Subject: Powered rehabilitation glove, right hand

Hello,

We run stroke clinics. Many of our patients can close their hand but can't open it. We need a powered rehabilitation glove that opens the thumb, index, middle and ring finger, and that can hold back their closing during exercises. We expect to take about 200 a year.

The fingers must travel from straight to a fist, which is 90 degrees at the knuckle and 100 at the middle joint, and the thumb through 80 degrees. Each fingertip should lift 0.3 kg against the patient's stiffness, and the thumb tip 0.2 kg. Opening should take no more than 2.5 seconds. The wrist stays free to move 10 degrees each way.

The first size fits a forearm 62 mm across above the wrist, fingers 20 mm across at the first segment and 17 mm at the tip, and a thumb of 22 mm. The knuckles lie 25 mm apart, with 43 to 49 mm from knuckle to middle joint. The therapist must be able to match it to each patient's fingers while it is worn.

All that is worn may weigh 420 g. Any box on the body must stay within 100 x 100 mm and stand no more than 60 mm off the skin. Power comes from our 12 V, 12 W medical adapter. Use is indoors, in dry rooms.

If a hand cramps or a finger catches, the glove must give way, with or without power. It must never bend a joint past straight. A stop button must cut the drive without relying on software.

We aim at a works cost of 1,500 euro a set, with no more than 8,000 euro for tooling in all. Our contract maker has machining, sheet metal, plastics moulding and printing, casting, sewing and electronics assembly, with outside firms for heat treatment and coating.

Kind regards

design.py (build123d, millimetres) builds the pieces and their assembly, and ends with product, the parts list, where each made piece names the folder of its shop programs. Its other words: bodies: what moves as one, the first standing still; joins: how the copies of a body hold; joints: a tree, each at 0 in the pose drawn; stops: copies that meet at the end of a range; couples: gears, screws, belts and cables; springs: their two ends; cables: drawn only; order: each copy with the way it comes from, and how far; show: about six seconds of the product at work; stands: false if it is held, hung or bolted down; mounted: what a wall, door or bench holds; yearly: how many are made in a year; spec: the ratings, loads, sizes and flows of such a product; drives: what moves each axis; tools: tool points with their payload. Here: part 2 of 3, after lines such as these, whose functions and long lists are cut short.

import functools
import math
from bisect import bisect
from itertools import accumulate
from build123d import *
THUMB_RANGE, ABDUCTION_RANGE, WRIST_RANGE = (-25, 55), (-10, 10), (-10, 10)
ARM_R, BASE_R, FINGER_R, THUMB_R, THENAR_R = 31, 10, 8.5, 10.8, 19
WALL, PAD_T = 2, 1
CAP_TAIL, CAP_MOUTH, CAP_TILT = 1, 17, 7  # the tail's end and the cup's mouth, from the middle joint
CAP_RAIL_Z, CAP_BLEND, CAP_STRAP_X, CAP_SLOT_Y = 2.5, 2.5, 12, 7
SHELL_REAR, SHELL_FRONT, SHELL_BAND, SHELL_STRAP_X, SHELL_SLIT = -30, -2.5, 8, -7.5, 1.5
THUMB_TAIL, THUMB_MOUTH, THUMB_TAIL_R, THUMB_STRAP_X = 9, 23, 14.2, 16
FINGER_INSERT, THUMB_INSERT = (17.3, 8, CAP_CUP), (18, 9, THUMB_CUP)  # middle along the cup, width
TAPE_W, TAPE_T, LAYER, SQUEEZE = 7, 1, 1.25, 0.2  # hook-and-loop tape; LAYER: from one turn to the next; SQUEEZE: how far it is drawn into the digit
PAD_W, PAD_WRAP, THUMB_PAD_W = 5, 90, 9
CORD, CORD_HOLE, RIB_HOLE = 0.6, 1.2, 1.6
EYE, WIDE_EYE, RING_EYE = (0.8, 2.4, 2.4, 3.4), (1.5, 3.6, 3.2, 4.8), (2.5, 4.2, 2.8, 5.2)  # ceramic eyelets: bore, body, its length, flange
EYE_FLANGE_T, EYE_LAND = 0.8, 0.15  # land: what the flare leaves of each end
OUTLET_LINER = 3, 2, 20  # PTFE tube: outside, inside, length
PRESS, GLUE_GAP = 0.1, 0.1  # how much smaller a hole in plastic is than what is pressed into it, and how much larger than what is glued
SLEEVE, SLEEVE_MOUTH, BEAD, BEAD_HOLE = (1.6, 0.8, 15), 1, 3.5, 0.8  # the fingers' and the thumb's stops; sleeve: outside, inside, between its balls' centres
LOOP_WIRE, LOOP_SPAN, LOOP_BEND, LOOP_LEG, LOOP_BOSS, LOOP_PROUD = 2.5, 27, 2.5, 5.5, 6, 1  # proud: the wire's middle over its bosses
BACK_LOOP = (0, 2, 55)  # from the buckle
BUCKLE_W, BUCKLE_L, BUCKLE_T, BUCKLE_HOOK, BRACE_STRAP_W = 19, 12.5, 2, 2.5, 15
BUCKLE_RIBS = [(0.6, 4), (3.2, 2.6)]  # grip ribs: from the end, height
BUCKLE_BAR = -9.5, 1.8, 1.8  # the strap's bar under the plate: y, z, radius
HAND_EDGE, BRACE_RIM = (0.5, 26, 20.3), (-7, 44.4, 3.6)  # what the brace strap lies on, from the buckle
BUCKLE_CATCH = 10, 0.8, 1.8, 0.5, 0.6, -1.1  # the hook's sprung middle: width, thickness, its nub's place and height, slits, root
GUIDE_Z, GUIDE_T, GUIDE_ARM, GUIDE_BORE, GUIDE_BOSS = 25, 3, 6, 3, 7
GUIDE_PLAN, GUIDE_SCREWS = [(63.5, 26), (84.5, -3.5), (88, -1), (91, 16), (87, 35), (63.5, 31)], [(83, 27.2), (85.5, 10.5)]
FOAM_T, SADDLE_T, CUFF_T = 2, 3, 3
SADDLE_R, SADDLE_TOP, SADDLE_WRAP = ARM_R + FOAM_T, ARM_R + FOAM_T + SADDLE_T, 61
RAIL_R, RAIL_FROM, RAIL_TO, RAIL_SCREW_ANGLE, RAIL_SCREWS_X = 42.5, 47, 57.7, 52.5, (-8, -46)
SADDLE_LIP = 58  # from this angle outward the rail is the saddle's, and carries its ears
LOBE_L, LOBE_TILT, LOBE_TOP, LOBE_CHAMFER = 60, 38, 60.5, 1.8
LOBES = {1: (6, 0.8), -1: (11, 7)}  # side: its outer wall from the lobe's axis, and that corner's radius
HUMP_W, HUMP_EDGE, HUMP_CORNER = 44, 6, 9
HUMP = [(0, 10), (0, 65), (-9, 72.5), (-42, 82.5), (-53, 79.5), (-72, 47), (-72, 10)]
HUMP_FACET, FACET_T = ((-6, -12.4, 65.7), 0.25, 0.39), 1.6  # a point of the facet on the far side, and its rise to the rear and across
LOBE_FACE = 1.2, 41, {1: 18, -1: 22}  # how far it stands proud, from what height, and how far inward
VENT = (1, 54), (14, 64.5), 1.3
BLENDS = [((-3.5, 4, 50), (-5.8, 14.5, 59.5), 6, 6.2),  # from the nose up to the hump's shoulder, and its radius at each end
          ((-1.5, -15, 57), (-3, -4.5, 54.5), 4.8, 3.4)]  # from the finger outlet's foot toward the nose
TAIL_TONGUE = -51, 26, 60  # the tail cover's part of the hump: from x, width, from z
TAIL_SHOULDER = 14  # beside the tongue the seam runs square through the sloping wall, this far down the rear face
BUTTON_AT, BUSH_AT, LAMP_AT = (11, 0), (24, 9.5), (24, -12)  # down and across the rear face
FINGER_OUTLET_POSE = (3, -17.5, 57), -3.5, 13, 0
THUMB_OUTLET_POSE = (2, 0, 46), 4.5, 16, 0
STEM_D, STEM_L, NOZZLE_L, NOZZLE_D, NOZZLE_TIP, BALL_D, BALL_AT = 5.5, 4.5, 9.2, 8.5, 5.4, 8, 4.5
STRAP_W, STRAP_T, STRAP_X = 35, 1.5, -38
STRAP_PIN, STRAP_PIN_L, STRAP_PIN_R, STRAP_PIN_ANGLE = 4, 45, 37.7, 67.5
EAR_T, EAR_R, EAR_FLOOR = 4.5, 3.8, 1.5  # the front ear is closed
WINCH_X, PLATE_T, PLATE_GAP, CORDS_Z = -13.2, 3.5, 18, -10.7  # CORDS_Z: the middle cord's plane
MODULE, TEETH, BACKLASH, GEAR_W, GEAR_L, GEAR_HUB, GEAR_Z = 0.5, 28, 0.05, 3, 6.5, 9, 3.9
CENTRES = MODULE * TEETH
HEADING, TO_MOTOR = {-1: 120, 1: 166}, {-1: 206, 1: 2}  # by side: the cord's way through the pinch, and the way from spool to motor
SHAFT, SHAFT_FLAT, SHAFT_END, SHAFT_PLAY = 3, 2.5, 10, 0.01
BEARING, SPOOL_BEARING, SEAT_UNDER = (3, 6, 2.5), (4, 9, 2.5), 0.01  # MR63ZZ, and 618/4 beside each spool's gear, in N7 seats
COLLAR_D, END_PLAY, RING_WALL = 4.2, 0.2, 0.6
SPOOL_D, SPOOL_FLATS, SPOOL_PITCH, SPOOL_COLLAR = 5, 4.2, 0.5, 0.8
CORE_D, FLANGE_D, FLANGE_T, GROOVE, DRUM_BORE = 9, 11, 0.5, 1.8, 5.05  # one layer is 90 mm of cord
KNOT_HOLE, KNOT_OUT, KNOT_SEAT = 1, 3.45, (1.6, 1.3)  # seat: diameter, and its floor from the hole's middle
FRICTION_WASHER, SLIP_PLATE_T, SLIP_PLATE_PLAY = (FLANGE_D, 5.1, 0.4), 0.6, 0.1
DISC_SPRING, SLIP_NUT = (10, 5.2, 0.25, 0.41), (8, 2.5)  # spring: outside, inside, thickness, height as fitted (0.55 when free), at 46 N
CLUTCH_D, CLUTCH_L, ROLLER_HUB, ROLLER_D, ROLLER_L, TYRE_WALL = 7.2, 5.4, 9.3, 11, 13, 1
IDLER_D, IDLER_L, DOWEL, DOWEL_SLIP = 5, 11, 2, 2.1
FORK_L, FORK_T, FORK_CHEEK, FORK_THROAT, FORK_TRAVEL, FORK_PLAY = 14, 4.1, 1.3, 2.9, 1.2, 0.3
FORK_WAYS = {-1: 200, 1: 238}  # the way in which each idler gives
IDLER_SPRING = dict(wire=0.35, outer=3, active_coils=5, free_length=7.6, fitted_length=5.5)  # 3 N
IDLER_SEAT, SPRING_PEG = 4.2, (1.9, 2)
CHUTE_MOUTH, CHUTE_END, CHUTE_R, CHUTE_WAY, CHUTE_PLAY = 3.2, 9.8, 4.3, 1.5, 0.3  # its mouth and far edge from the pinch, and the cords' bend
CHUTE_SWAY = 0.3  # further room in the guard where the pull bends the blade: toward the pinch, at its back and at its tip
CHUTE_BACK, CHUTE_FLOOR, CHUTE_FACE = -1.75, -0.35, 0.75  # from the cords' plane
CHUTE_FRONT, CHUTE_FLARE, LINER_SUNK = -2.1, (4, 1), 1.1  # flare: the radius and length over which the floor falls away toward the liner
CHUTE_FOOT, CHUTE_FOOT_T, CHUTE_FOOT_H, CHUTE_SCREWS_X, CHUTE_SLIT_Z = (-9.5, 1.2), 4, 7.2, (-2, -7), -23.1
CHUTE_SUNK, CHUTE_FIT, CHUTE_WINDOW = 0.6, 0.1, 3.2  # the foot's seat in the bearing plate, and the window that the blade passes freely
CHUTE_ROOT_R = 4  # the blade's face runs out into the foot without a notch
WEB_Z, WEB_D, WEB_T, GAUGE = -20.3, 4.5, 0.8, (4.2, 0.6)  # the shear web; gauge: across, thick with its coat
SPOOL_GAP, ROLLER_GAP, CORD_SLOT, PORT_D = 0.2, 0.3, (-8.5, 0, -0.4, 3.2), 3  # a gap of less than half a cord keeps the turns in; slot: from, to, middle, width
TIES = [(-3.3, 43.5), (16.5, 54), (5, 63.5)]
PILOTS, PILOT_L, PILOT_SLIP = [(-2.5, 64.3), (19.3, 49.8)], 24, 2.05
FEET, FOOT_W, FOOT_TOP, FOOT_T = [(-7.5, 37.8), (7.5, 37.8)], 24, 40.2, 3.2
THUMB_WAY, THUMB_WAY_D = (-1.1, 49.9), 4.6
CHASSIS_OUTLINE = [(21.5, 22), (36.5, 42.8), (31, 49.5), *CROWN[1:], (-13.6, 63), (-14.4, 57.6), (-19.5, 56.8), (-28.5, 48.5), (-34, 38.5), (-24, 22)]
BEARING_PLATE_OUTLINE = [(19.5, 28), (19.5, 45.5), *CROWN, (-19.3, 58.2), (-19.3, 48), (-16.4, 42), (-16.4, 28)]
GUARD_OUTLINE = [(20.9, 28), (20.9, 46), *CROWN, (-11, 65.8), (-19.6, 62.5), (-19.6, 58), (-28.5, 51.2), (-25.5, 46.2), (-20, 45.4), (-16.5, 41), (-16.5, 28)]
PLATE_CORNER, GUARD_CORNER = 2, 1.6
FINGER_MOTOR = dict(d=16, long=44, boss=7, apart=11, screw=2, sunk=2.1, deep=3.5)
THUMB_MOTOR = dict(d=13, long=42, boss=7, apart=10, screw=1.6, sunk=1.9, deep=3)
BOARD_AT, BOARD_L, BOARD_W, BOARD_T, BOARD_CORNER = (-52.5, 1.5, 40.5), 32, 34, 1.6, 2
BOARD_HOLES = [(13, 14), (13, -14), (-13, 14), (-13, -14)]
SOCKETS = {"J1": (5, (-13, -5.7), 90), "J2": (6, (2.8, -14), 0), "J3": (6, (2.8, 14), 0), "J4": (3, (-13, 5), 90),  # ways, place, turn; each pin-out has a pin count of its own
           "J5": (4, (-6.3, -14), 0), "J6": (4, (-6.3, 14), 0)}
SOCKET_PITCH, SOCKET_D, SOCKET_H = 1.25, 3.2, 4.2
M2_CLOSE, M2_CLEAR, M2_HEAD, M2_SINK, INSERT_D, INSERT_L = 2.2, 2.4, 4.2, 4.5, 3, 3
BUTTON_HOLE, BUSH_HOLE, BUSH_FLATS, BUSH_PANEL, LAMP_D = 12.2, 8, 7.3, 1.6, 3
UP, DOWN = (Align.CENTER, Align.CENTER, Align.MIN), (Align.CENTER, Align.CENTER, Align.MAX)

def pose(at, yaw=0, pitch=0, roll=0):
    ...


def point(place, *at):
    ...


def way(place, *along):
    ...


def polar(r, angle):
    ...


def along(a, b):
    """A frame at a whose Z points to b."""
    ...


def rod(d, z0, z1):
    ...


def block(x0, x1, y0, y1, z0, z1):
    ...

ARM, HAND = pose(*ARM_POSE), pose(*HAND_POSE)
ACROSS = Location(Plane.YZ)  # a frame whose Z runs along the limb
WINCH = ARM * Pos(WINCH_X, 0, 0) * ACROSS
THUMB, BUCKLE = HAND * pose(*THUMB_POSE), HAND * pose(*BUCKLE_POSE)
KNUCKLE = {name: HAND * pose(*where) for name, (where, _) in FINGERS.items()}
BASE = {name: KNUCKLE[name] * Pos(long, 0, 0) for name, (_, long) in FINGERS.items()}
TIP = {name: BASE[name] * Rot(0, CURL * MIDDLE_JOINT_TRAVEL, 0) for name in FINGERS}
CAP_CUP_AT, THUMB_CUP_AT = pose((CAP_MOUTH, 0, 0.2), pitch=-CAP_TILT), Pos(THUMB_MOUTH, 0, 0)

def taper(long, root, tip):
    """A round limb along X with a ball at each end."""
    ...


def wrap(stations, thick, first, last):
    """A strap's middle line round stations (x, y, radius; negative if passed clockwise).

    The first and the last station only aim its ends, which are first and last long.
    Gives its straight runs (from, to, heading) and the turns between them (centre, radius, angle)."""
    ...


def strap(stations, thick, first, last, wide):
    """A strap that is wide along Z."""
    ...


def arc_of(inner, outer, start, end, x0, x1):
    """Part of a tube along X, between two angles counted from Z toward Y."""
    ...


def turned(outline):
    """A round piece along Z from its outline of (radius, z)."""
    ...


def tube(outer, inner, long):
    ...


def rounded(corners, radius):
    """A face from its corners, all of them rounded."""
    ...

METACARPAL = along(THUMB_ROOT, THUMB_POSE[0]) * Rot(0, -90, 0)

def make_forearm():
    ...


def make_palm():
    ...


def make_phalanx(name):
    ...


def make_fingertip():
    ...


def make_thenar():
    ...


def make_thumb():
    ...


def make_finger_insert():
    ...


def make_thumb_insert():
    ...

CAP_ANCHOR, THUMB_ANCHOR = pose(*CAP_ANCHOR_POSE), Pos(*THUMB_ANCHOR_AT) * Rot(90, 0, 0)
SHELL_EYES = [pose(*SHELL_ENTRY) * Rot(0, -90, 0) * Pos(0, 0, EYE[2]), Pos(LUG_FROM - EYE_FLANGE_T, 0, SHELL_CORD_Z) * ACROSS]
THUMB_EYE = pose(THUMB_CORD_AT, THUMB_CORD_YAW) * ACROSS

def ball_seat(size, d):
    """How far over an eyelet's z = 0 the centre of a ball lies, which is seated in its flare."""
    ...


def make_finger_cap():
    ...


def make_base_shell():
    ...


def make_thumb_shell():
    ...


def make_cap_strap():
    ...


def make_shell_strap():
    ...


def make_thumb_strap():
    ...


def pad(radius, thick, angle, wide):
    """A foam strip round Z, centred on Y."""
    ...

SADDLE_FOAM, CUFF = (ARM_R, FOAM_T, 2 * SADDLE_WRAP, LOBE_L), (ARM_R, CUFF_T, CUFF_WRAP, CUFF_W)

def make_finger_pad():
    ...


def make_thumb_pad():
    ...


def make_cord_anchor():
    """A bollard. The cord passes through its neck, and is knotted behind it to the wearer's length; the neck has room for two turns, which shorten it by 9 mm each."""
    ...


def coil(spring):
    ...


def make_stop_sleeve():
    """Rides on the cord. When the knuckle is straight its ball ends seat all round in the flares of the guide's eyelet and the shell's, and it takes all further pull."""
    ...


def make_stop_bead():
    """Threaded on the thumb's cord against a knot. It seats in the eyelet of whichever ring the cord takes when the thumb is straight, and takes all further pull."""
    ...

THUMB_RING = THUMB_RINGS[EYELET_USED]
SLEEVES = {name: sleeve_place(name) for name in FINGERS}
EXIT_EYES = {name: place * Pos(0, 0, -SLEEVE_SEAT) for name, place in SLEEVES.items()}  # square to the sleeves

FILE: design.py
def make_buckle():
    """A hook that clicks onto the wire loop with about 6 N; its lip draws it off."""
    r, (y, z, bar), (wide, thick, nub, high, slit, root) = LOOP_WIRE / 2 + 0.1, BUCKLE_BAR, BUCKLE_CATCH
    with BuildPart() as buckle:
        with BuildSketch(Plane.YZ):  # cheeks
            with Locations((y, z + bar)):
                RectangleRounded(2 * bar + 1.4, z + bar + r + BUCKLE_T, 1.5, align=(Align.CENTER, Align.MAX))
        extrude(amount=BUCKLE_W / 2, both=True)
        Box(BRACE_STRAP_W + 0.6, 3 * BUCKLE_L, BUCKLE_L, mode=Mode.SUBTRACT)
        with BuildSketch(Plane.YZ):
            Circle(r + BUCKLE_T)
            with Locations((0, -r)):
                Rectangle(BUCKLE_L, BUCKLE_T, align=(Align.MAX, Align.MAX))
            with Locations((-BUCKLE_HOOK / 2, r + BUCKLE_T / 2)):
                SlotCenterToCenter(BUCKLE_HOOK, BUCKLE_T)
            for back, rib in BUCKLE_RIBS:
                with Locations((back - BUCKLE_L, -r - 0.2 - rib / 2)):
                    SlotOverall(rib, 1.8, rotation=90)
            with Locations((y, z)):
                Circle(bar)
            with Locations((-3, 0)):
                SlotCenterToCenter(6, 2 * r, mode=Mode.SUBTRACT)
        extrude(amount=BUCKLE_W / 2, both=True)
        with Locations((0, 0, root)):
            Box(wide + 2 * slit, 2 * (BUCKLE_HOOK + BUCKLE_T), BUCKLE_L, align=UP, mode=Mode.SUBTRACT)
        with BuildSketch(Plane.YZ):  # the catch
            Circle(r + thick)
            Circle(r, mode=Mode.SUBTRACT)
            Rectangle(BUCKLE_L, BUCKLE_L, align=(Align.MIN, Align.CENTER), mode=Mode.INTERSECT)
            with Locations((0, r)):
                Rectangle(nub, thick, align=(Align.MAX, Align.MIN))
            with Locations((-nub, r + (thick - high) / 2)):
                Circle((thick + high) / 2)
        extrude(amount=wide / 2, both=True)
    return buckle.part


def sewn_lap():
    """The stations that lay the strap's end back along its own first run."""
    heading = wrap([BUCKLE_BAR, (*HAND_EDGE[:2], -HAND_EDGE[2])], TAPE_T, 1, 1)[0][0][2]
    start = Vector(BUCKLE_BAR[:2]) + polar(BUCKLE_BAR[2] + TAPE_T / 2, heading - 90)
    beside = lambda run, off: tuple(start + polar(run, heading) + polar(LAYER + off, heading + 90))[:2]
    return [(*beside(25, -TAPE_T / 2), 0), (*beside(8, 4 + TAPE_T / 2), -4)]


BRACE_STRAP = ([*sewn_lap(), BUCKLE_BAR, *[(y, z, -r) for y, z, r in (HAND_EDGE, BRACE_RIM)], (*BACK_LOOP[1:], LOOP_WIRE / 2),
                *[(y, z, r + LAYER) for y, z, r in (BRACE_RIM, HAND_EDGE)], (-24.5, 15, 0)], TAPE_T, 9, 2, BRACE_STRAP_W)


def make_brace_strap():
    """Sewn round the buckle's bar; its free end folds back through the loop on the back of the hand, onto its own pile."""
    return strap(*BRACE_STRAP)


# ---- Housing of the drive unit

def radial(angle, x, r):
    """A frame on the saddle whose Z points away from the arm."""
    return Rot(-angle, 0, 0) * Pos(x, 0, r)


def lobe(side, inset, x0, x1):
    outer, corner = LOBES[side]
    with BuildPart() as box:
        with BuildSketch(Plane.YZ.offset(x1)) as outline:
            with Locations((side * (outer - inset), LOBE_TOP - inset)):
                Rectangle(outer + 22 - inset, 35, align=(Align.MAX if side > 0 else Align.MIN, Align.MAX))
            if corner > inset:
                fillet(outline.vertices().group_by(Axis.Y)[-1].sort_by(Axis.X)[-(side > 0)], corner - inset)
        extrude(amount=x0 - x1)
    return Rot(-side * LOBE_TILT, 0, 0) * box.part


def hump(inset):
    with BuildPart() as crown:
        with BuildSketch(Plane.XZ):
            add(rounded(HUMP, HUMP_CORNER))
            if inset:
                offset(amount=-inset)
        extrude(amount=HUMP_W / 2 - inset, both=True)
        fillet(crown.faces().filter_by(Axis.Y).edges(), HUMP_EDGE - inset)
        at, rear, across = HUMP_FACET
        split(bisect_by=Plane(at, z_dir=(rear, -across, 1)).offset(-min(inset, FACET_T)), keep=Keep.BOTTOM)
    return crown.part


REAR_SLOPE = Vector(HUMP[5][0] - HUMP[4][0], 0, HUMP[5][1] - HUMP[4][1]).normalized()
REAR_FACE = Location(Plane((HUMP[4][0], 0, HUMP[4][1]), x_dir=REAR_SLOPE, z_dir=REAR_SLOPE.cross(Vector(0, -1, 0))))
FINGER_OUTLET, THUMB_OUTLET = pose(*FINGER_OUTLET_POSE) * ACROSS, pose(*THUMB_OUTLET_POSE) * ACROSS
SEAM_X = WALL - LOBE_L
RAIL_SCREWS = [radial(side * RAIL_SCREW_ANGLE, x, SADDLE_R) for side in (1, -1) for x in RAIL_SCREWS_X]
TAIL_SCREWS = [radial(side * RAIL_SCREW_ANGLE, -LOBE_L, (SADDLE_TOP + RAIL_R) / 2) * Rot(0, -90, 0) for side in (1, -1)]
STRAP_PINS = [radial(side * STRAP_PIN_ANGLE, STRAP_X, STRAP_PIN_R) * ACROSS for side in (1, -1)]


@functools.cache
def housing():
    """Two motor lobes and the hump between them, as one shell."""
    with BuildPart() as shell:
        add(hump(0))
        for side in LOBES:
            proud, foot, inward = LOBE_FACE
            tilt = Rot(-side * LOBE_TILT, 0, 0)
            add(lobe(side, 0, -LOBE_L, proud)
                - tilt * Pos(proud, 0, LOBE_TOP) * Rot(0, 45, 0) * block(-5, 5, -30, 30, -LOBE_CHAMFER / math.sqrt(2), 5)
                - tilt * block(0, 5, -30, 30, 0, foot) - tilt * block(0, 5, *sorted((-side * inward[side], -side * 30)), 0, 70))
        add(FINGER_OUTLET * Rot(0, 90, 0) * Pos(1, 0, 0) * taper(17, NOZZLE_D / 2 + 1, 2.5) - FINGER_OUTLET * rod(20, 0, 10))  # fairing of the finger outlet
        add(THUMB_OUTLET * turned([(0, 0), (BALL_D / 2, 0), (8, -4), (0, -4)]))  # nose
        for start, end, *radii in BLENDS:
            add(along(start, end) * Rot(0, -90, 0) * taper(math.dist(start, end), *radii) - FINGER_OUTLET * rod(NOZZLE_D + 2, 0, 10))
        add(hump(WALL), mode=Mode.SUBTRACT)
        for side in LOBES:
            add(lobe(side, WALL, SEAM_X, -WALL), mode=Mode.SUBTRACT)
            add(arc_of(SADDLE_TOP - 1, RAIL_R, *sorted((side * RAIL_FROM, side * RAIL_TO)), -LOBE_L, 0))
        add(ACROSS * rod(2 * SADDLE_TOP, -90, 10), mode=Mode.SUBTRACT)
    return shell.part


def tail_room(gap):
    x, wide, z = TAIL_TONGUE
    rear = block(-90, SEAM_X, -60, 60, 0, 100) - REAR_FACE * block(-30, TAIL_SHOULDER - gap, -70, 70, -10, 10)
    return rear.fuse(block(-90, x + gap, -wide / 2 - gap, wide / 2 + gap, z, 100))


def make_cover():
    (y0, z0), (y1, z1), wide = VENT
    with BuildPart() as cover:
        add(housing())
        add(tail_room(0.2), mode=Mode.SUBTRACT)
        with BuildSketch(Plane.YZ.offset(1)):
            SlotArc(Edge.make_three_point_arc((y0, z0), ((y0 + y1) / 2 - 0.6, (z0 + z1) / 2 + 0.8), (y1, z1)), wide)
        extrude(amount=-5, mode=Mode.SUBTRACT)
        for outlet in (FINGER_OUTLET, THUMB_OUTLET):
            add(outlet * rod(STEM_D - PRESS, -STEM_L - 2.5, 1), mode=Mode.SUBTRACT)
        for screw in RAIL_SCREWS:
            add(screw * rod(INSERT_D, 0, SADDLE_T + INSERT_L + 1), mode=Mode.SUBTRACT)
        for screw in TAIL_SCREWS:
            add(screw * rod(INSERT_D, 0, -WALL - INSERT_L - 2), mode=Mode.SUBTRACT)
    return cover.part


def make_tail_cover():
    # Carries the stop button, the lamp and the cable
    with BuildPart() as tail:
        add(housing() & tail_room(0))
        for side in LOBES:  # laps into the lobes
            lap = lobe(side, WALL + 0.2, SEAM_X - 0.5, SEAM_X + 0.7) - lobe(side, WALL + 1.4, SEAM_X - 1, SEAM_X + 1)
            add((lap & block(-90, 0, *sorted((side * (HUMP_W / 2 + 1), side * 60)), 0, 100)) - ACROSS * rod(2 * RAIL_R + 0.6, -90, 0))
        with Locations(REAR_FACE * Pos(*BUTTON_AT)):
            Cylinder(BUTTON_HOLE / 2, 6, mode=Mode.SUBTRACT)
        with Locations(REAR_FACE * Pos(*LAMP_AT)):
            Cylinder(LAMP_D / 2 + 0.05, 6, mode=Mode.SUBTRACT)
        with BuildSketch(Plane(REAR_FACE * Pos(*BUSH_AT))):
            Circle(BUSH_HOLE / 2)
            Rectangle(BUSH_HOLE, BUSH_FLATS, mode=Mode.INTERSECT)
        extrude(amount=-3, mode=Mode.SUBTRACT)
        add(REAR_FACE * Pos(*BUSH_AT) * rod(BUSH_HOLE + 3, -BUSH_PANEL, -3), mode=Mode.SUBTRACT)
        for screw in TAIL_SCREWS:
            add(screw * rod(M2_CLEAR, 1, -WALL - 1), mode=Mode.SUBTRACT)
    return tail.part


BOARD = Pos(*BOARD_AT)
REAR_PLATE_Z = -PLATE_GAP - PLATE_T


def make_saddle():
    winch = Pos(WINCH_X, 0, 0) * ACROSS
    with BuildPart() as saddle:
        add(arc_of(SADDLE_R, SADDLE_TOP, -SADDLE_WRAP, SADDLE_WRAP, -LOBE_L, 0))
        with BuildPart(mode=Mode.PRIVATE) as floor:  # under the tail
            with BuildSketch():
                with Locations((HUMP[-1][0] + 15, 0)):
                    RectangleRounded(30, HUMP_W, HUMP_EDGE)
            extrude(amount=40)
            add(ACROSS * rod(2 * SADDLE_TOP, -90, 0), mode=Mode.INTERSECT)
        add(floor.part)
        for side in (1, -1):  # ears for the strap's pins, on a lip that spreads their load along the saddle
            add(arc_of(SADDLE_R, RAIL_R, *sorted((side * SADDLE_LIP, side * SADDLE_WRAP)), -LOBE_L, 0))
            for x, long in ((STRAP_X - STRAP_PIN_L / 2, EAR_T), (STRAP_X + STRAP_PIN_L / 2 - EAR_T, EAR_T + EAR_FLOOR)):
                add(arc_of(SADDLE_R, STRAP_PIN_R + EAR_R - 0.1, *sorted((side * (SADDLE_WRAP - 1), side * STRAP_PIN_ANGLE)), x, x + long))
                add(radial(side * STRAP_PIN_ANGLE, x, STRAP_PIN_R) * ACROSS * rod(2 * EAR_R, 0, long))
        with BuildSketch(Plane(winch).offset(REAR_PLATE_Z)):  # the wall that takes the cords' pull from the winches
            with Locations((0, FOOT_TOP)):
                RectangleRounded(FOOT_W, 14, 2, align=(Align.CENTER, Align.MAX))
            with Locations(*FEET):
                Circle(M2_CLEAR / 2, mode=Mode.SUBTRACT)
        extrude(amount=-FOOT_T)
        for x, y in BOARD_HOLES:  # posts of the board
            add(BOARD * Pos(x, y, 0) * rod(5.5, 0, -12))
            add(BOARD * Pos(x, y, 0) * rod(INSERT_D, 0, -INSERT_L - 1), mode=Mode.SUBTRACT)
        add(ACROSS * rod(2 * SADDLE_R, -90, 10), mode=Mode.SUBTRACT)
        for s in MOTORS:  # with the liner peeled off these reach the knots, and a worn cord draws its successor in
            with BuildSketch(Plane(winch * port(s, -PLATE_GAP / 2))):
                SlotCenterToCenter(GROOVES[-1][0] - GROOVES[-1][-1], PORT_D + 1)
            extrude(amount=SADDLE_R - SADDLE_TOP - 1, mode=Mode.SUBTRACT)
        for pin in STRAP_PINS:
            add(pin * rod(STRAP_PIN + GLUE_GAP, -STRAP_PIN_L / 2 - 1, STRAP_PIN_L / 2), mode=Mode.SUBTRACT)
        for screw in RAIL_SCREWS:
            add(screw * turned([(0, -1), (M2_SINK / 2, -1), (M2_SINK / 2, 0.1), (M2_CLEAR / 2, 0.1 + (M2_SINK - M2_CLEAR) / 2), (M2_CLEAR / 2, SADDLE_T + 1), (0, SADDLE_T + 1)]), mode=Mode.SUBTRACT)
    return saddle.part


def liner_end(outlet):
    """Where along an outlet's axis its liner ends, in the guard."""
    return (WINCH_X - LINER_SUNK - outlet.position.X) / way(outlet, 0, 0, 1).X


def outlet_bore(outlet, tip):
    """From the tip inward: the ceramic eyelet's seat, a neck that stops the liner, and the liner's seat."""
    eye, floor, seat = (WIDE_EYE[1] - PRESS) / 2, tip - WIDE_EYE[2] - 0.1, (OUTLET_LINER[0] - PRESS) / 2
    stop = liner_end(outlet) + OUTLET_LINER[2]
    return [(eye + 0.15, tip), (eye, tip - 0.15), (eye, floor), (1.1, floor - 0.4), (1.1, stop + 0.2), (seat, stop), (seat, -STEM_L)]


STEM = [(STEM_D / 2 - 0.3, -STEM_L), (STEM_D / 2, -STEM_L + 0.3), (STEM_D / 2, 0)]
NOZZLE = [(NOZZLE_D / 2, 0), (NOZZLE_D / 2, 2), (NOZZLE_TIP / 2, NOZZLE_L)]


def make_finger_outlet():
    return turned([*STEM, *NOZZLE, *outlet_bore(FINGER_OUTLET, NOZZLE_L)])


BALL_MOUTH = 2.5
BALL_TIP = BALL_AT + math.sqrt(BALL_D ** 2 / 4 - BALL_MOUTH ** 2)
NECK_R = STEM_D / 2 + 0.5
BALL_FOOT = BALL_AT - math.sqrt(BALL_D ** 2 / 4 - NECK_R ** 2)


def make_thumb_outlet():
    with BuildPart() as outlet:
        with BuildSketch(Plane.XZ):
            with BuildLine():
                Polyline((BALL_MOUTH, BALL_TIP), *outlet_bore(THUMB_OUTLET, BALL_TIP), *STEM, (NECK_R, 0), (NECK_R, BALL_FOOT))
                ThreePointArc((NECK_R, BALL_FOOT), (BALL_D / 2, BALL_AT), (BALL_MOUTH, BALL_TIP))
            make_face()
        revolve(axis=Axis.Z)
    return outlet.part


NEAR_PIN = polar(STRAP_PIN_R, 90 - STRAP_PIN_ANGLE)
CUFF_R = ARM_R + CUFF_T
ARM_STRAP = ([(21.3, -34, 0), (0, 0, CUFF_R), (NEAR_PIN.X, NEAR_PIN.Y, -STRAP_PIN / 2), (1.6, -0.5, -CUFF_R), (0, 0, -CUFF_R), (-NEAR_PIN.X, NEAR_PIN.Y, STRAP_PIN / 2),
              (0, 0, CUFF_R + STRAP_T + 0.25), (-4.5, -41.4, 0)], STRAP_T, 2, 3, STRAP_W)


def make_forearm_strap():
    """One end is folded round a pin and sewn to itself; the other folds back onto its own loop pile."""
    return strap(*ARM_STRAP)


def liner_holes():
    """Over the cover's screws: angle from the top, x from the middle, diameter."""
    return [(side * RAIL_SCREW_ANGLE, x + LOBE_L / 2, 4) for side in (1, -1) for x in RAIL_SCREWS_X]


def make_saddle_liner():
    with BuildPart() as liner:
        add(pad(*SADDLE_FOAM))
        for angle, x, d in liner_holes():
            add(ACROSS.inverse() * radial(angle, x, ARM_R) * rod(d, -1, FOAM_T + 1), mode=Mode.SUBTRACT)
    return liner.part


def make_strap_liner():
    return pad(*CUFF)


# ---- Winches: side 1 drives the thumb, side -1 the fingers

SIDES = {"finger": -1, "thumb": 1}
MOTORS = {-1: FINGER_MOTOR, 1: THUMB_MOTOR}
CORD_R = (CORE_D + CORD) / 2
CROSSING = math.degrees(math.asin((CORD_R + (ROLLER_D + CORD) / 2) / CENTRES))  # the cord crosses between spool and roller
CHUTE_RUN = CHUTE_MOUTH + CHUTE_R
OUTLETS = {-1: FINGER_OUTLET, 1: THUMB_OUTLET}
LINER_ENDS = {s: (Pos(WINCH_X, 0, 0) * ACROSS).inverse() * at * Pos(0, 0, liner_end(at)) for s, at in OUTLETS.items()}
DUCT = {s: point(end, 0, 0, LINER_SUNK / way(end, 0, 0, 1).Z) for s, end in LINER_ENDS.items()}  # each winch is laid out from where its outlet's axis meets the chassis
PINCH = {s: Pos(DUCT[s].X, DUCT[s].Y) * Rot(0, 0, HEADING[s]) * Pos(-CHUTE_RUN, -CORD / 2) for s in MOTORS}  # X along the cord, Y toward the idler
MESH = {s: (TO_MOTOR[s], HEADING[s] - CROSSING) for s in MOTORS}
FEEDER = {s: point(PINCH[s], 0, -ROLLER_D / 2, 0) for s in MOTORS}
SPOOL = {s: FEEDER[s] - polar(CENTRES, MESH[s][1]) for s in MOTORS}
MOTOR = {s: SPOOL[s] + polar(CENTRES, MESH[s][0]) for s in MOTORS}
FORK = {s: Pos(point(PINCH[s], 0, IDLER_D / 2 - 0.05, CORDS_Z)) * Rot(0, 0, FORK_WAYS[s]) for s in MOTORS}
CHUTE = {s: PINCH[s] * Pos(0, CORD / 2) * Rot(90, 0, 0) for s in MOTORS}
DRUM_L = GROOVE + 2 * FLANGE_T
DRUM_SEAT = DRUM_L / 2 + FRICTION_WASHER[2]  # from a drum's middle to the steel on either side
GROOVES = {-1: [CORDS_Z + k * (2 * DRUM_SEAT + SLIP_PLATE_T) for k in (1, 0, -1)], 1: [CORDS_Z]}
SPRINGS_Z = {s: GROOVES[s][0] + DRUM_SEAT + SLIP_PLATE_T + DISC_SPRING[3] for s in MOTORS}  # where the two springs meet, rim to rim
FLATS_END = {s: GROOVES[s][-1] + DRUM_L / 2 - FRICTION_WASHER[2] for s in MOTORS}  # just inside the last drum
SPOOL_THREAD_END = {s: SPRINGS_Z[s] - DISC_SPRING[3] for s in MOTORS}
MOTOR_SCREWS = {s: [MOTOR[s] + Vector(0, k * MOTORS[s]["apart"] / 2) for k in (1, -1)] for s in MOTORS}
TIE_SUNK = 1
CHUTE_SOLE = REAR_PLATE_Z + CHUTE_SUNK
CHUTE_HEEL, CHUTE_FOOT_MIDDLE = CHUTE_SOLE - CHUTE_FOOT_H, CHUTE_BACK + CHUTE_FOOT_T / 2
CHUTE_SCREWS = [Pos(x, CHUTE_HEEL, CHUTE_FOOT_MIDDLE) * Rot(90, 0, 0) for x in CHUTE_SCREWS_X]
WEB = Pos((CHUTE_MOUTH + CHUTE_END) / 2, WEB_Z, CHUTE_FACE - WEB_T) * Rot(0, 180, 0)  # its pocket opens to the back, so the face, which the pull stretches, stays whole


def meshed(toward, wanted):
    """The turn of a gear, near the one wanted, at which it meshes with a spool's gear."""
    pitch = 360 / TEETH
    exact = 2 * toward + pitch / 2
    return exact + pitch * round((wanted - exact) / pitch)


SHAFTS = {s: {"motor": Pos(MOTOR[s]) * Rot(0, 0, meshed(MESH[s][0], -90 * s)), "spool": Pos(SPOOL[s]) * Rot(0, 0, 180),
              "feeder": Pos(FEEDER[s]) * Rot(0, 0, meshed(MESH[s][1], 0))} for s in MOTORS}
CHASSIS_SEATS = [(list(SPOOL.values()), SPOOL_BEARING), (list(FEEDER.values()), BEARING)]
PLATE_SEATS = [([*SPOOL.values(), *FEEDER.values()], BEARING)]


def plate_outline(corners):
    """A plate that stands on the saddle."""
    with BuildSketch() as outline:
        Polygon(*corners, align=None)
        Circle(SADDLE_TOP, mode=Mode.SUBTRACT)
        fillet(outline.vertices(), PLATE_CORNER)
    return outline.sketch.face()


CHASSIS_TAPPED, PLATE_TAPPED = TIES, [*FEET, *[tuple((chute * screw).position)[:2] for chute in CHUTE.values() for screw in CHUTE_SCREWS]]
CHASSIS_HOLES = [*[(places, bearing[1] - 2 * RING_WALL) for places, bearing in CHASSIS_SEATS], ([THUMB_WAY], THUMB_WAY_D),
                 *[([MOTOR[s]], m["boss"] + 0.05) for s, m in MOTORS.items()],  # the bosses set the gears' centres
                 *[(MOTOR_SCREWS[s], m["screw"] + 0.2) for s, m in MOTORS.items()]]
CHASSIS_SINKS = [(MOTOR_SCREWS[s], 2 * m["screw"] + 0.2, m["sunk"]) for s, m in MOTORS.items()]
PLATE_HOLES, PLATE_SINKS = [(PLATE_SEATS[0][0], BEARING[1] - 2 * RING_WALL), (TIES, M2_CLOSE)], [(TIES, M2_HEAD, TIE_SUNK)]
GUARD_HOLES = [(TIES, M2_CLEAR), (PILOTS, PILOT_SLIP)]


def slot(place, start, end, wide):
    """A face along the X of place, with round ends."""
    with BuildSketch() as sketch:
        with Locations(Pos(0, 0, -place.position.Z) * place * Pos((start + end) / 2, 0)):
            SlotCenterToCenter(end - start, wide)
    return sketch.sketch.face()


PLATE_WINDOWS = [(pinch * Pos(0, (CORD - CHUTE_FACE - CHUTE_BACK) / 2), CHUTE_MOUTH, CHUTE_END, CHUTE_WINDOW) for pinch in PINCH.values()]
PLATE_RECESSES = [(pinch * Pos(0, CORD / 2 - CHUTE_FOOT_MIDDLE), CHUTE_FOOT[0], CHUTE_MOUTH, CHUTE_FOOT_T + CHUTE_FIT) for pinch in PINCH.values()]

def winch_plate(corners, side, seats, holes, sinks, windows=(), recesses=()):
    """Its inner face, with the bearing seats, is at z = 0, and it is thick toward side."""
    with BuildPart() as plate:
        extrude(plate_outline(corners), amount=side * PLATE_T)
        for places, (_, outer, wide) in seats:
            with Locations(*places):
                Cylinder((outer - SEAT_UNDER) / 2, 2 * wide, mode=Mode.SUBTRACT)
            chamfer(plate.edges(Select.LAST).filter_by(GeomType.CIRCLE).filter_by_position(Axis.Z, -0.1, 0.1), LEAD_IN)
        for places, d in holes:
            with Locations(*places):
                Hole(d / 2)
        for places, d, deep in sinks:
            with Locations((0, 0, side * PLATE_T)), Locations(*places):
                Cylinder(d / 2, 2 * deep, mode=Mode.SUBTRACT)
        for slots, deep in ((windows, PLATE_T), (recesses, CHUTE_SUNK)):
            for size in slots:
                extrude(Pos(0, 0, side * PLATE_T) * slot(*size), amount=deep, both=True, mode=Mode.SUBTRACT)
    return plate.part


def make_chassis():
    return winch_plate(CHASSIS_OUTLINE, 1, CHASSIS_SEATS, [*CHASSIS_HOLES, (CHASSIS_TAPPED, 2), (PILOTS, DOWEL)], CHASSIS_SINKS)


def make_bearing_plate():
    return winch_plate(BEARING_PLATE_OUTLINE, -1, PLATE_SEATS, [*PLATE_HOLES, (PLATE_TAPPED, 2), (PILOTS, PILOT_SLIP)], PLATE_SINKS, PLATE_WINDOWS, PLATE_RECESSES)


FORK_SLOT = FORK_T + 2 * FORK_PLAY
FORK_SLOT_L = IDLER_SEAT + IDLER_SPRING["fitted_length"] - math.sqrt(FORK_SLOT ** 2 - IDLER_SPRING["outer"] ** 2) / 2  # the spring sits in its round end


def port(s, z):
    """A frame on the saddle's back whose Z points at a spool, with X along it."""
    outward = SPOOL[s].normalized()
    return Location(Plane(outward * SADDLE_TOP + Vector(0, 0, z), x_dir=(0, 0, 1), z_dir=outward))


def guard_outline():
    with BuildSketch() as outline:
        Polygon(*GUARD_OUTLINE, align=None)
        Circle(SADDLE_TOP + 0.4, mode=Mode.SUBTRACT)
        fillet(outline.vertices(), GUARD_CORNER)
    return outline.sketch.face()


ROLLER_FITTED = ROLLER_HUB + 2 * TYRE_WALL  # across the stretched tyre
SPOOL_ROOM, ROLLER_ROOM = FLANGE_D + 2 * SPOOL_GAP, ROLLER_FITTED + 2 * ROLLER_GAP
CHUTE_INNER, CHUTE_POCKET_Z = CHUTE_R - CORD / 2, CHUTE_FRONT + CHUTE_SWAY + CHUTE_PLAY


def chute_section(play):
    """The room of its blade, seen along the shafts from the pinch."""
    with BuildSketch() as outline:
        with Locations((CHUTE_MOUTH - CHUTE_SWAY, CORD / 2 - CHUTE_FACE)):
            Rectangle(CHUTE_END - CHUTE_MOUTH + CHUTE_SWAY, CHUTE_FACE - CHUTE_BACK + CHUTE_SWAY, align=(Align.MIN, Align.MIN))
        offset(amount=play)
    return outline.sketch.face()


def make_cord_chute():
    """Takes the cords from the pinch round a wide, hard anodised bend into the outlet's liner. Its ways are too narrow for a loop, so the roller pushes slack right out of the unit.

    It is also the winch's load cell: its blade stands free in the guard on a foot behind the bearing plate, so the cords' whole pull passes the gauged web in shear."""
    (toe, instep), (flare, flare_l), duct = CHUTE_FOOT, CHUTE_FLARE, CHUTE_MOUTH + CHUTE_INNER
    slit = (CHUTE_MOUTH - instep) / 2
    with BuildPart() as chute:
        with BuildSketch(Plane.XY.offset(CHUTE_BACK)):
            with BuildLine():
                Polyline((CHUTE_MOUTH, CHUTE_SLIT_Z + slit), (CHUTE_MOUTH, CHUTE_FRONT), (CHUTE_END, CHUTE_FRONT), (CHUTE_END, CHUTE_HEEL),
                         (toe, CHUTE_HEEL), (toe, CHUTE_SOLE), (instep, CHUTE_SOLE), (instep, CHUTE_SLIT_Z + slit))
                ThreePointArc((instep, CHUTE_SLIT_Z + slit), (instep + slit, CHUTE_SLIT_Z), (CHUTE_MOUTH, CHUTE_SLIT_Z + slit))
            make_face()
        extrude(amount=CHUTE_FOOT_T, dir=(0, 0, 1))
        add(block(instep + slit, CHUTE_END + 1, CHUTE_SOLE, 0, CHUTE_FACE, CHUTE_FOOT_T), mode=Mode.SUBTRACT)
        with Locations(Pos(CHUTE_MOUTH, CHUTE_SOLE, CHUTE_FACE + CHUTE_ROOT_R) * Rot(0, 90, 0)):  # the run-out, round at its inner end
            Cylinder(CHUTE_ROOT_R, CHUTE_END, align=(Align.CENTER, Align.CENTER, Align.MIN), mode=Mode.SUBTRACT)
            Sphere(CHUTE_ROOT_R, mode=Mode.SUBTRACT)
        for z in GROOVES[-1]:
            with BuildSketch(Plane((CHUTE_MOUTH, z + CHUTE_R, CHUTE_FLOOR))):
                Circle(CHUTE_INNER + CHUTE_WAY)
                Circle(CHUTE_INNER, mode=Mode.SUBTRACT)
                Rectangle(2 * CHUTE_R, 2 * CHUTE_R, align=(Align.MIN, Align.MAX), mode=Mode.INTERSECT)
            extrude(amount=CHUTE_WAY, mode=Mode.SUBTRACT)
        with BuildSketch(Plane.YZ.offset(duct)):  # the duct, whose floor is rounded off where the cords turn toward the outlet
            with BuildLine():
                rear, crest = GROOVES[-1][-1] + CHUTE_R, CHUTE_FRONT - flare_l
                lip = CHUTE_FRONT, CHUTE_FLOOR - flare + math.sqrt(flare ** 2 - flare_l ** 2)
                RadiusArc((crest, CHUTE_FLOOR), lip, flare)
                Polyline(lip, (CHUTE_FRONT, CHUTE_FACE), (rear, CHUTE_FACE), (rear, CHUTE_FLOOR), (crest, CHUTE_FLOOR))
            make_face()
        extrude(amount=CHUTE_WAY, dir=(1, 0, 0), mode=Mode.SUBTRACT)
        add(WEB * rod(WEB_D, 0, CHUTE_FOOT_T), mode=Mode.SUBTRACT)
        for screw in CHUTE_SCREWS:
            add(screw * rod(M2_CLOSE, 0, -CHUTE_FOOT_H), mode=Mode.SUBTRACT)
    return chute.part


def guard_window(s):
    """The room of one winch: drums, feed roller, cords, idler, fork and chute."""
    start, end, middle, wide = CORD_SLOT
    with BuildSketch() as room:
        with Locations(SPOOL[s]):
            Circle(FLANGE_D / 2)
        with Locations(FEEDER[s]):
            Circle(ROLLER_FITTED / 2)
        add(slot(PINCH[s] * Pos(0, middle), start, end, wide))
        add(slot(PINCH[s] * Pos(0, CORD / 2), 0, CHUTE_MOUTH + 1, CHUTE_WAY))
        add(PINCH[s] * chute_section(CHUTE_PLAY - 0.05))
        add(slot(FORK[s], 0, FORK_TRAVEL, IDLER_D + 0.5))
        add(slot(FORK[s], 0, FORK_SLOT_L, FORK_SLOT))
    return Face(room.sketch.face().outer_wire().offset_2d(0.4).offset_2d(-0.4))


def make_guard():
    """Spaces the plates, keeps the turns on their drums, guides the idlers, closes the chutes' ways without touching them, and shuts the cords off from the gears.

    Its windows are open to the rear, so spools and chutes slide in with the cords already laid."""
    with BuildPart() as guard:
        extrude(guard_outline(), amount=PLATE_GAP, dir=(0, 0, -1))
        for s in MOTORS:
            extrude(Pos(0, 0, CORDS_Z + FORK_L / 2 + FORK_PLAY) * guard_window(s), amount=PLATE_GAP, dir=(0, 0, -1), mode=Mode.SUBTRACT)
            extrude(PINCH[s] * Pos(0, 0, CHUTE_POCKET_Z) * chute_section(CHUTE_PLAY), amount=PLATE_GAP, dir=(0, 0, -1), mode=Mode.SUBTRACT)
            for at, d in ((SPOOL[s], SPOOL_ROOM), (FEEDER[s], ROLLER_ROOM)):
                with Locations(at):
                    Hole(d / 2)
            add(LINER_ENDS[s] * rod(OUTLET_LINER[0] + 0.2, -1, 2), mode=Mode.SUBTRACT)
            for z in GROOVES[s]:
                add(port(s, z) * rod(PORT_D, 0, 5), mode=Mode.SUBTRACT)
        add(PINCH[-1] * block(CHUTE_RUN + 0.5, CHUTE_END + 2, CORD / 2 - CHUTE_FACE - CHUTE_PLAY, 5, -PLATE_GAP, CHUTE_POCKET_Z), mode=Mode.SUBTRACT)  # the fingers' chute lies at the edge
        extrude(slot(Pos(SPOOL[-1]) * Rot(0, 0, TO_MOTOR[-1]), 0, FLANGE_D / 2, 6.8), amount=PLATE_GAP, dir=(0, 0, -1), mode=Mode.SUBTRACT)  # the finger motor's can closes the guard here
        for places, d in GUARD_HOLES:
            with Locations(*places):
                Hole(d / 2)
    return guard.part


JOURNAL_R, LEAD_IN = (SHAFT - SHAFT_PLAY) / 2, 0.3
JOURNAL_END = -PLATE_GAP - BEARING[2] - 0.2
FRONT_JOURNAL = [(0, SHAFT_END), (JOURNAL_R - LEAD_IN, SHAFT_END), (JOURNAL_R, SHAFT_END - LEAD_IN)]
REAR_JOURNAL = [(COLLAR_D / 2, -PLATE_GAP + END_PLAY), (JOURNAL_R, -PLATE_GAP + END_PLAY), (JOURNAL_R, JOURNAL_END + LEAD_IN), (JOURNAL_R - LEAD_IN, JOURNAL_END), (0, JOURNAL_END)]


def flat(start, play=0):
    return block(-SHAFT, SHAFT, SHAFT_FLAT - SHAFT / 2 + play, SHAFT, start, SHAFT_END + 1)


def spool_outline(s):
    """From the gear's end: its seat, the front journal, the thread and the drums' seat, the collar, and the rear journal."""
    journal, step, seat = (SPOOL_BEARING[0] - SHAFT_PLAY) / 2, SPOOL_BEARING[2] + 2 * LEAD_IN, SPOOL_D / 2
    collar = GROOVES[s][-1] - DRUM_SEAT
    return [*FRONT_JOURNAL, (JOURNAL_R, step), (journal - LEAD_IN, step), (journal, step - LEAD_IN), (journal, -END_PLAY), (seat - LEAD_IN, -END_PLAY), (seat, -END_PLAY - LEAD_IN), (seat, collar),
            (FLANGE_D / 2, collar), (FLANGE_D / 2, collar - SPOOL_COLLAR), (COLLAR_D / 2, collar - SPOOL_COLLAR), *REAR_JOURNAL]


def spool(s):
    """The shaft of the drums. Each drum lies between two friction washers and steel that turns with the shaft; two disc springs under a nut press the stack."""
    with BuildPart() as shaft:
        add(turned(spool_outline(s)))
        add(flat(GEAR_Z), mode=Mode.SUBTRACT)
        for side in (1, -1):  # they drive the slip plates
            add(block(*sorted((side * SPOOL_FLATS / 2, side * SPOOL_D)), -SPOOL_D, SPOOL_D, FLATS_END[s], 0), mode=Mode.SUBTRACT)
    return shaft.part


def make_finger_spool():
    return spool(-1)


def make_thumb_spool():
    return spool(1)


KNOT_WAY = Pos(0, KNOT_OUT, 0) * ACROSS


def make_drum():
    """The cord passes through the core beside the bore, and is knotted behind it."""
    half = [(DRUM_BORE / 2, DRUM_L / 2), (FLANGE_D / 2, DRUM_L / 2), (FLANGE_D / 2, GROOVE / 2), (CORE_D / 2, GROOVE / 2)]
    with BuildPart() as drum:
        add(turned([*half, *[(r, -z) for r, z in reversed(half)]]))
        add(KNOT_WAY * rod(KNOT_HOLE, -FLANGE_D, FLANGE_D), mode=Mode.SUBTRACT)
        add(KNOT_WAY * rod(*KNOT_SEAT, FLANGE_D), mode=Mode.SUBTRACT)
    return drum.part


def make_slip_plate():
    with BuildPart() as plate:
        with BuildSketch():
            Circle((SPOOL_D + SLIP_PLATE_PLAY) / 2)
            Rectangle(SPOOL_FLATS + SLIP_PLATE_PLAY, FLANGE_D, mode=Mode.INTERSECT)
        key = extrude(amount=SLIP_PLATE_T, mode=Mode.PRIVATE)
        Cylinder(FLANGE_D / 2, SLIP_PLATE_T, align=UP)
        add(key, mode=Mode.SUBTRACT)
    return plate.part


ROLLER_REAR = CORDS_Z - ROLLER_L / 2
ROLLER_NOSE = -END_PLAY - ROLLER_REAR - ROLLER_L
FEED_SHAFT_OUTLINE = [*FRONT_JOURNAL, (JOURNAL_R, ROLLER_REAR), (COLLAR_D / 2, ROLLER_REAR), *REAR_JOURNAL]


def make_feed_shaft():
    with BuildPart() as shaft:
        add(turned(FEED_SHAFT_OUTLINE))
        add(flat(GEAR_Z), mode=Mode.SUBTRACT)
    return shaft.part


ROLLER_BORE, CLUTCH_SEAT = SHAFT + 0.05, CLUTCH_D + 0.05


def make_roller_hub():
    r = ROLLER_HUB / 2
    return turned([(CLUTCH_SEAT / 2, LEAD_IN), (CLUTCH_SEAT / 2 + LEAD_IN, 0), (r, 0), (r, ROLLER_L - LEAD_IN), (r - LEAD_IN, ROLLER_L), (COLLAR_D / 2, ROLLER_L), (COLLAR_D / 2, ROLLER_L + ROLLER_NOSE),
                   (ROLLER_BORE / 2, ROLLER_L + ROLLER_NOSE), (ROLLER_BORE / 2, CLUTCH_L), (CLUTCH_SEAT / 2, CLUTCH_L)])


TYRE = ROLLER_D, ROLLER_D - 2 * TYRE_WALL, ROLLER_L - 1  # stretched over the hub


def make_roller_tyre():
    return tube(*TYRE)


def make_one_way_clutch():
    return tube(CLUTCH_D, 2 * JOURNAL_R, CLUTCH_L)


def make_idler():
    return tube(IDLER_D, DOWEL_SLIP, IDLER_L)


def make_idler_fork():
    with BuildPart() as fork:
        with BuildSketch():
            add(slot(Pos(), 0, FORK_SLOT_L + FORK_PLAY - FORK_TRAVEL, FORK_T))
            Circle(DOWEL_SLIP / 2, mode=Mode.SUBTRACT)
        extrude(amount=FORK_L / 2, both=True)
        Box(2 * FORK_THROAT, FORK_T, FORK_L - 2 * FORK_CHEEK, mode=Mode.SUBTRACT)
        with Locations((IDLER_SEAT, 0)):
            Box(6, FORK_T, IDLER_SPRING["outer"] + 0.6, align=(Align.MIN, Align.CENTER, Align.CENTER), mode=Mode.SUBTRACT)
            add(ACROSS * rod(SPRING_PEG[0], 0, SPRING_PEG[1]))
    return fork.part


def make_idler_spring():
    return coil(IDLER_SPRING)


SET_SCREW_Z, D_BORE_PLAY = (GEAR_W + GEAR_L) / 2, 0.02


def make_gear():
    """Runs greased."""
    pitch = MODULE * TEETH / 2
    base, root, tip = pitch * math.cos(math.radians(20)), pitch - 1.25 * MODULE, pitch + MODULE

    def half(r):  # half a tooth's angle at a radius
        involute = lambda at: math.tan(math.acos(base / at)) - math.acos(base / at)
        return math.degrees((math.pi * MODULE / 2 - BACKLASH) / 2 / pitch + involute(pitch) - involute(max(r, base)))

    with BuildPart() as gear:
        with BuildSketch():
            with BuildLine():
                for k in range(TEETH):
                    at = k * 360 / TEETH
                    for side in (-1, 1):
                        ThreePointArc(*[polar(r, at + side * half(r)) for r in (root, pitch, tip)])
                    Line(polar(tip, at - half(tip)), polar(tip, at + half(tip)))
                    Line(polar(root, at + half(root)), polar(root, at + 360 / TEETH - half(root)))
            make_face()
        extrude(amount=GEAR_W)
        add(turned([(0, GEAR_W), (GEAR_HUB / 2, GEAR_W), (GEAR_HUB / 2, GEAR_L - LEAD_IN), (GEAR_HUB / 2 - LEAD_IN, GEAR_L), (0, GEAR_L)]))
        add(rod(SHAFT, 0, GEAR_L) - flat(0, D_BORE_PLAY), mode=Mode.SUBTRACT)  # the D carries the torque; the screw only takes up its play
        add(Pos(0, 0, SET_SCREW_Z) * Rot(-90, 0, 0) * rod(2, 0, GEAR_HUB), mode=Mode.SUBTRACT)
    return gear.part


def make_board():
    with BuildPart() as board:
        with BuildSketch():
            RectangleRounded(BOARD_L, BOARD_W, BOARD_CORNER)
            with Locations(*BOARD_HOLES):
                Circle(1.1, mode=Mode.SUBTRACT)
        extrude(amount=BOARD_T)
    return board.part


# ---- Bought parts

def gear_motor(m):
    """Planetary gearhead, brushed motor and encoder in one can."""
    r = m["d"] / 2
    with BuildPart() as motor:
        add(turned([(SHAFT / 2 + 0.03, 1), (m["boss"] / 2, 1), (m["boss"] / 2, 0), (r, 0), (r, -20), (r - 0.2, -20), (r - 0.2, 5 - m["long"]), (r - 0.8, 5 - m["long"]),
                    (r - 0.8, -m["long"]), (0, -m["long"]), (0, -4), (SHAFT / 2 + 0.03, -4)]))
        with Locations((-m["apart"] / 2, 0), (m["apart"] / 2, 0)):
            Cylinder(m["screw"] / 2, m["deep"], align=DOWN, mode=Mode.SUBTRACT)
    return motor.part


def motor_shaft(behind):
    with BuildPart() as shaft:
        add(rod(SHAFT, -behind, SHAFT_END))
        add(flat(1.5), mode=Mode.SUBTRACT)
    return shaft.part


def make_finger_motor():
    return gear_motor(FINGER_MOTOR)


def make_finger_motor_shaft():
    return motor_shaft(4)


def make_thumb_motor():
    return gear_motor(THUMB_MOTOR)


def make_thumb_motor_shaft():
    return motor_shaft(4)


def make_outer_ring(size):
    return tube(size[1], size[0] + 2 * RING_WALL + 0.2, size[2])


def make_inner_ring(size):
    return tube(size[0] + 2 * RING_WALL, size[0], size[2])


def make_friction_washer():
    return tube(*FRICTION_WASHER)


def make_disc_spring():
    """DIN 2093, as fitted; its rim stands on z = 0."""
    outer, inner, thick, high = DISC_SPRING
    return turned([(outer / 2, 0), (outer / 2, thick), (inner / 2, high), (inner / 2, high - thick)])


def make_eye(size):
    """A polished eyelet, flared at both ends; its flange stands on z = 0."""
    bore, outer, long, flange = size
    with BuildPart() as eye:
        add(turned([(bore / 2, -long), (outer / 2, -long), (outer / 2, 0), (flange / 2, 0), (flange / 2, EYE_FLANGE_T), (bore / 2, EYE_FLANGE_T)]))
        for end, across in ((0, outer), (-1, flange)):
            fillet(eye.edges().group_by(Axis.Z)[end].filter_by(GeomType.CIRCLE).sort_by(SortBy.RADIUS)[0], (across - bore) / 2 - EYE_LAND)
    return eye.part


def hexagon(across, z0, z1):
    with BuildPart() as key:
        with BuildSketch(Plane.XY.offset(z0)):
            RegularPolygon(across / 2, 6, major_radius=False)
        extrude(amount=z1 - z0)
    return key.part


def shank(d, long):
    return [(d / 2, -long + 0.12 * d), (0.38 * d, -long), (0, -long)]


def make_cap_screw(d, long):
    """ISO 4762."""
    head = {1.6: 3, 2: 3.8}[d] / 2
    with BuildPart() as screw:
        add(turned([(0, d), (head - 0.15, d), (head, d - 0.15), (head, 0), (d / 2, 0), *shank(d, long)]))
        add(hexagon(1.5, 0.45 * d, d), mode=Mode.SUBTRACT)
    return screw.part


def make_sunk_screw(long):
    """ISO 10642, M2."""
    with BuildPart() as screw:
        add(turned([(0, 0), (2.24, 0), (1, -1.24), *shank(2, long)]))
        add(hexagon(1.3, -0.9, 0), mode=Mode.SUBTRACT)
    return screw.part


def make_strain_gauge():
    return turned([(0, 0), (GAUGE[0] / 2, 0), (GAUGE[0] / 2, GAUGE[1]), (0, GAUGE[1])])


def make_slip_nut():
    """ISO 4035, M5 x 0.5."""
    across, high = SLIP_NUT
    with BuildPart() as nut:
        add(hexagon(across, 0, high))
        add(turned([(0, 0), (across / 2, 0), (across / 2 + 1, 0.7), (across / 2 + 1, high - 0.7), (across / 2, high), (0, high)]), mode=Mode.INTERSECT)
        Hole(SPOOL_D / 2)
    return nut.part


def make_set_screw(long):
    """ISO 4026, M2."""
    with BuildPart() as screw:
        add(turned([(0, 0), (1, 0), *shank(2, long)]))
        add(hexagon(0.9, -1.2, 0), mode=Mode.SUBTRACT)
    return screw.part


def make_insert():
    return turned([(1, 0), (INSERT_D / 2, 0), (INSERT_D / 2, -INSERT_L), (1, -INSERT_L)])


def make_dowel(d, long):
    """ISO 2338."""
    return turned([(0, 0), (0.4 * d, 0), (d / 2, 0.1 * d), (d / 2, long - 0.1 * d), (0.4 * d, long), (0, long)])


def make_stop_switch():
    with BuildPart() as switch:
        add(turned([(0, -2.6), (4.6, -2.6), (4.6, 1.5), (6.2, 1.5), (7, 0.7), (7, 0), (6, 0), (6, -12), (5, -12), (5, -18), (0, -18)]))
        with Locations((-2.5, 0, -18), (2.5, 0, -18)):
            Box(0.5, 2.2, 5, align=DOWN)
    return switch.part


def make_stop_button():
    with BuildPart() as button:
        add(rod(9, -1, 1.8))
        fillet(button.edges().sort_by(Axis.Z)[-1], 0.25)
    return button.part


def make_stop_nut():
    with BuildPart() as nut:
        add(hexagon(14, -WALL - 3, -WALL))
        Hole(6.04)
    return nut.part


def make_lamp():
    with BuildPart() as lamp:
        add(rod(3.8, 0, 1))
        add(rod(LAMP_D, 1, 3.7))
        with Locations((0, 0, 3.7)):
            Sphere(LAMP_D / 2 - 0.02)
        Box(3, 0.5, 4, align=DOWN)
    return lamp.part


CABLE_D = 3.8


def make_cable_bush():
    with BuildPart() as bush:
        add(turned([(0, 0), (3.9, 0), (3.9, -BUSH_PANEL - 0.1), (4.5, -BUSH_PANEL - 0.1), (3.1, -7.2), (0, -7.2)]))
        Box(16, BUSH_FLATS - 0.2, 24, mode=Mode.INTERSECT)
        with BuildSketch():
            Circle(5.5)
            Rectangle(11, BUSH_FLATS + 2.4, mode=Mode.INTERSECT)
        extrude(amount=4.8)
        fillet(bush.faces().sort_by(Axis.Z)[-1].edges(), 0.8)
        Hole(CABLE_D / 2)
    return bush.part


def make_supply_plug():
    return turned([(0, 0), (2.6, 0), (3.4, 10), (5, 12), (5, 30), (4, 30), (4, 38), (3, 38), (3, 33), (0, 33)])


PLUG_H = 5.8


def plug_room(ways, tight=0):
    """The plug's body with its key."""
    half = (ways - 1) * SOCKET_PITCH / 2 + 0.9
    return block(tight - half, half - tight, -1, 1, 1, PLUG_H).fuse(block(-half + 0.5, -half + 1.3, 0, SOCKET_D / 2, 2, PLUG_H))


def make_socket(ways):
    with BuildPart() as socket:
        Box((ways - 1) * SOCKET_PITCH + 3, SOCKET_D, SOCKET_H, align=UP)
        add(plug_room(ways, 0.03), mode=Mode.SUBTRACT)
    return socket.part


def make_plug(ways):
    with BuildPart() as plug:
        add(plug_room(ways))
    return plug.part


# ---- Places

SOCKET_AT = {ref: ARM * BOARD * Pos(*at, BOARD_T) * Rot(0, 0, turn) for ref, (_, at, turn) in SOCKETS.items()}
SOCKETS_OF = {ways: [SOCKET_AT[ref] for ref in SOCKETS if SOCKETS[ref][0] == ways] for ways in (3, 4, 5, 6)}
BUTTON, BUSH, LAMP = (ARM * REAR_FACE * Pos(*at) for at in (BUTTON_AT, BUSH_AT, (*LAMP_AT, -WALL - 1)))
SUPPLY_PLUG = Pos(104, 78, 5) * Rot(0, 0, -30) * ACROSS
TURNING = [WINCH * SHAFTS[s][shaft] for s in MOTORS for shaft in ("motor", "spool", "feeder")]
SPOOLS = {s: WINCH * SHAFTS[s]["spool"] for s in MOTORS}
RINGS = [WINCH * SHAFTS[s][shaft] * Pos(0, 0, z) for s in MOTORS for shaft, z in (("feeder", 0), ("feeder", -PLATE_GAP - BEARING[2]), ("spool", -PLATE_GAP - BEARING[2]))]
DRUMS = [SPOOLS[s] * Pos(0, 0, z) for s in MOTORS for z in GROOVES[s]]
ROLLERS = [WINCH * SHAFTS[s]["feeder"] * Pos(0, 0, ROLLER_REAR) for s in MOTORS]
FORKS = [WINCH * FORK[s] for s in MOTORS]
ANCHORS = [*[tip * CAP_ANCHOR for tip in TIP.values()], THUMB * THUMB_ANCHOR]
GUIDE_EYES = [*[HAND * eye for eye in EXIT_EYES.values()], THUMB * THUMB_EYE]
OUTLET_EYES = [ARM * FINGER_OUTLET * Pos(0, 0, NOZZLE_L), ARM * THUMB_OUTLET * Pos(0, 0, BALL_TIP)]
CHUTES = [WINCH * p for p in CHUTE.values()]
BEAD_SEAT = point(HAND * THUMB_RING, 0, 0, ball_seat(RING_EYE, BEAD))
LUG_MOUTH = {angle: point(THUMB * Rot(0, angle, 0) * THUMB_EYE, 0, 0, EYE_FLANGE_T) for angle in (0, THUMB_RANGE[0])}
BEAD_RUN = (LUG_MOUTH[0] - BEAD_SEAT).length - (LUG_MOUTH[THUMB_RANGE[0]] - BEAD_SEAT).length  # until the thumb is straight
BEAD_AT = along(BEAD_SEAT, LUG_MOUTH[0]) * Pos(0, 0, BEAD_RUN)
BOARD_POSTS = [ARM * BOARD * Pos(*at) for at in BOARD_HOLES]
GUIDE_POSTS = [HAND * Pos(*at, GUIDE_Z) for at in GUIDE_SCREWS]
OVER = Rot(180, 0, 0)
INSERTS = [*[ARM * p * Pos(0, 0, SADDLE_T) * OVER for p in RAIL_SCREWS], *[ARM * p * Pos(0, 0, -WALL) for p in TAIL_SCREWS], *BOARD_POSTS, *GUIDE_POSTS]
FOOT_SCREWS = [WINCH * Pos(*at, REAR_PLATE_Z - FOOT_T) * OVER for at in FEET]
SHORT_SCREWS = [*[p * Pos(0, 0, BOARD_T) for p in BOARD_POSTS], *[ARM * p for p in TAIL_SCREWS]]


def copies(piece, places):
    return [place * piece for place in places]


if __name__ == "__main__":
    assembly = Compound(children=[
        ARM * make_forearm(),  # Form forearm-1
        HAND * make_palm(),  # Form palm-1
        KNUCKLE["Index"] * make_phalanx("Index"),  # Form index-1
        KNUCKLE["Middle"] * make_phalanx("Middle"),  # Form middle-1
        KNUCKLE["Ring"] * make_phalanx("Ring"),  # Form ring-1
        *copies(make_fingertip(), TIP.values()),  # Form fingertip
        HAND * METACARPAL * make_thenar(),  # Form thenar-1
        THUMB * make_thumb(),  # Form thumb-1
        *copies(make_finger_cap(), TIP.values()),  # Finger cap
        *copies(make_finger_insert(), [p * CAP_CUP_AT * Pos(FINGER_INSERT[0], 0, 0) for p in TIP.values()]),  # Finger insert
        *copies(make_cap_strap(), [p * Pos(CAP_STRAP_X, 0, 0) * ACROSS for p in TIP.values()]),  # Cap strap
        *copies(make_finger_pad(), [p * Pos(CAP_TAIL + PAD_W / 2 + 1, 0, 0) * ACROSS for p in TIP.values()]),  # Finger pad
        *copies(make_base_shell(), BASE.values()),  # Base shell
        *copies(make_shell_strap(), [p * Pos(SHELL_STRAP_X, 0, 0) * ACROSS for p in BASE.values()]),  # Shell strap
        THUMB * make_thumb_shell(),  # Thumb shell-1
        THUMB * THUMB_CUP_AT * Pos(THUMB_INSERT[0], 0, 0) * make_thumb_insert(),  # Thumb insert-1
        THUMB * Pos(THUMB_STRAP_X, 0, 0) * ACROSS * make_thumb_strap(),  # Thumb strap-1
        THUMB * Pos(THUMB_STRAP_X, 0, 0) * ACROSS * make_thumb_pad(),  # Thumb pad-1
        *copies(make_cord_anchor(), ANCHORS),  # Cord anchor
        *copies(make_stop_sleeve(), [HAND * p for p in SLEEVES.values()]),  # Stop sleeve
        BEAD_AT * make_stop_bead(),  # Stop bead-1
        *copies(make_eye(EYE), [base * eye for base in BASE.values() for eye in SHELL_EYES]),  # Shell eyelet
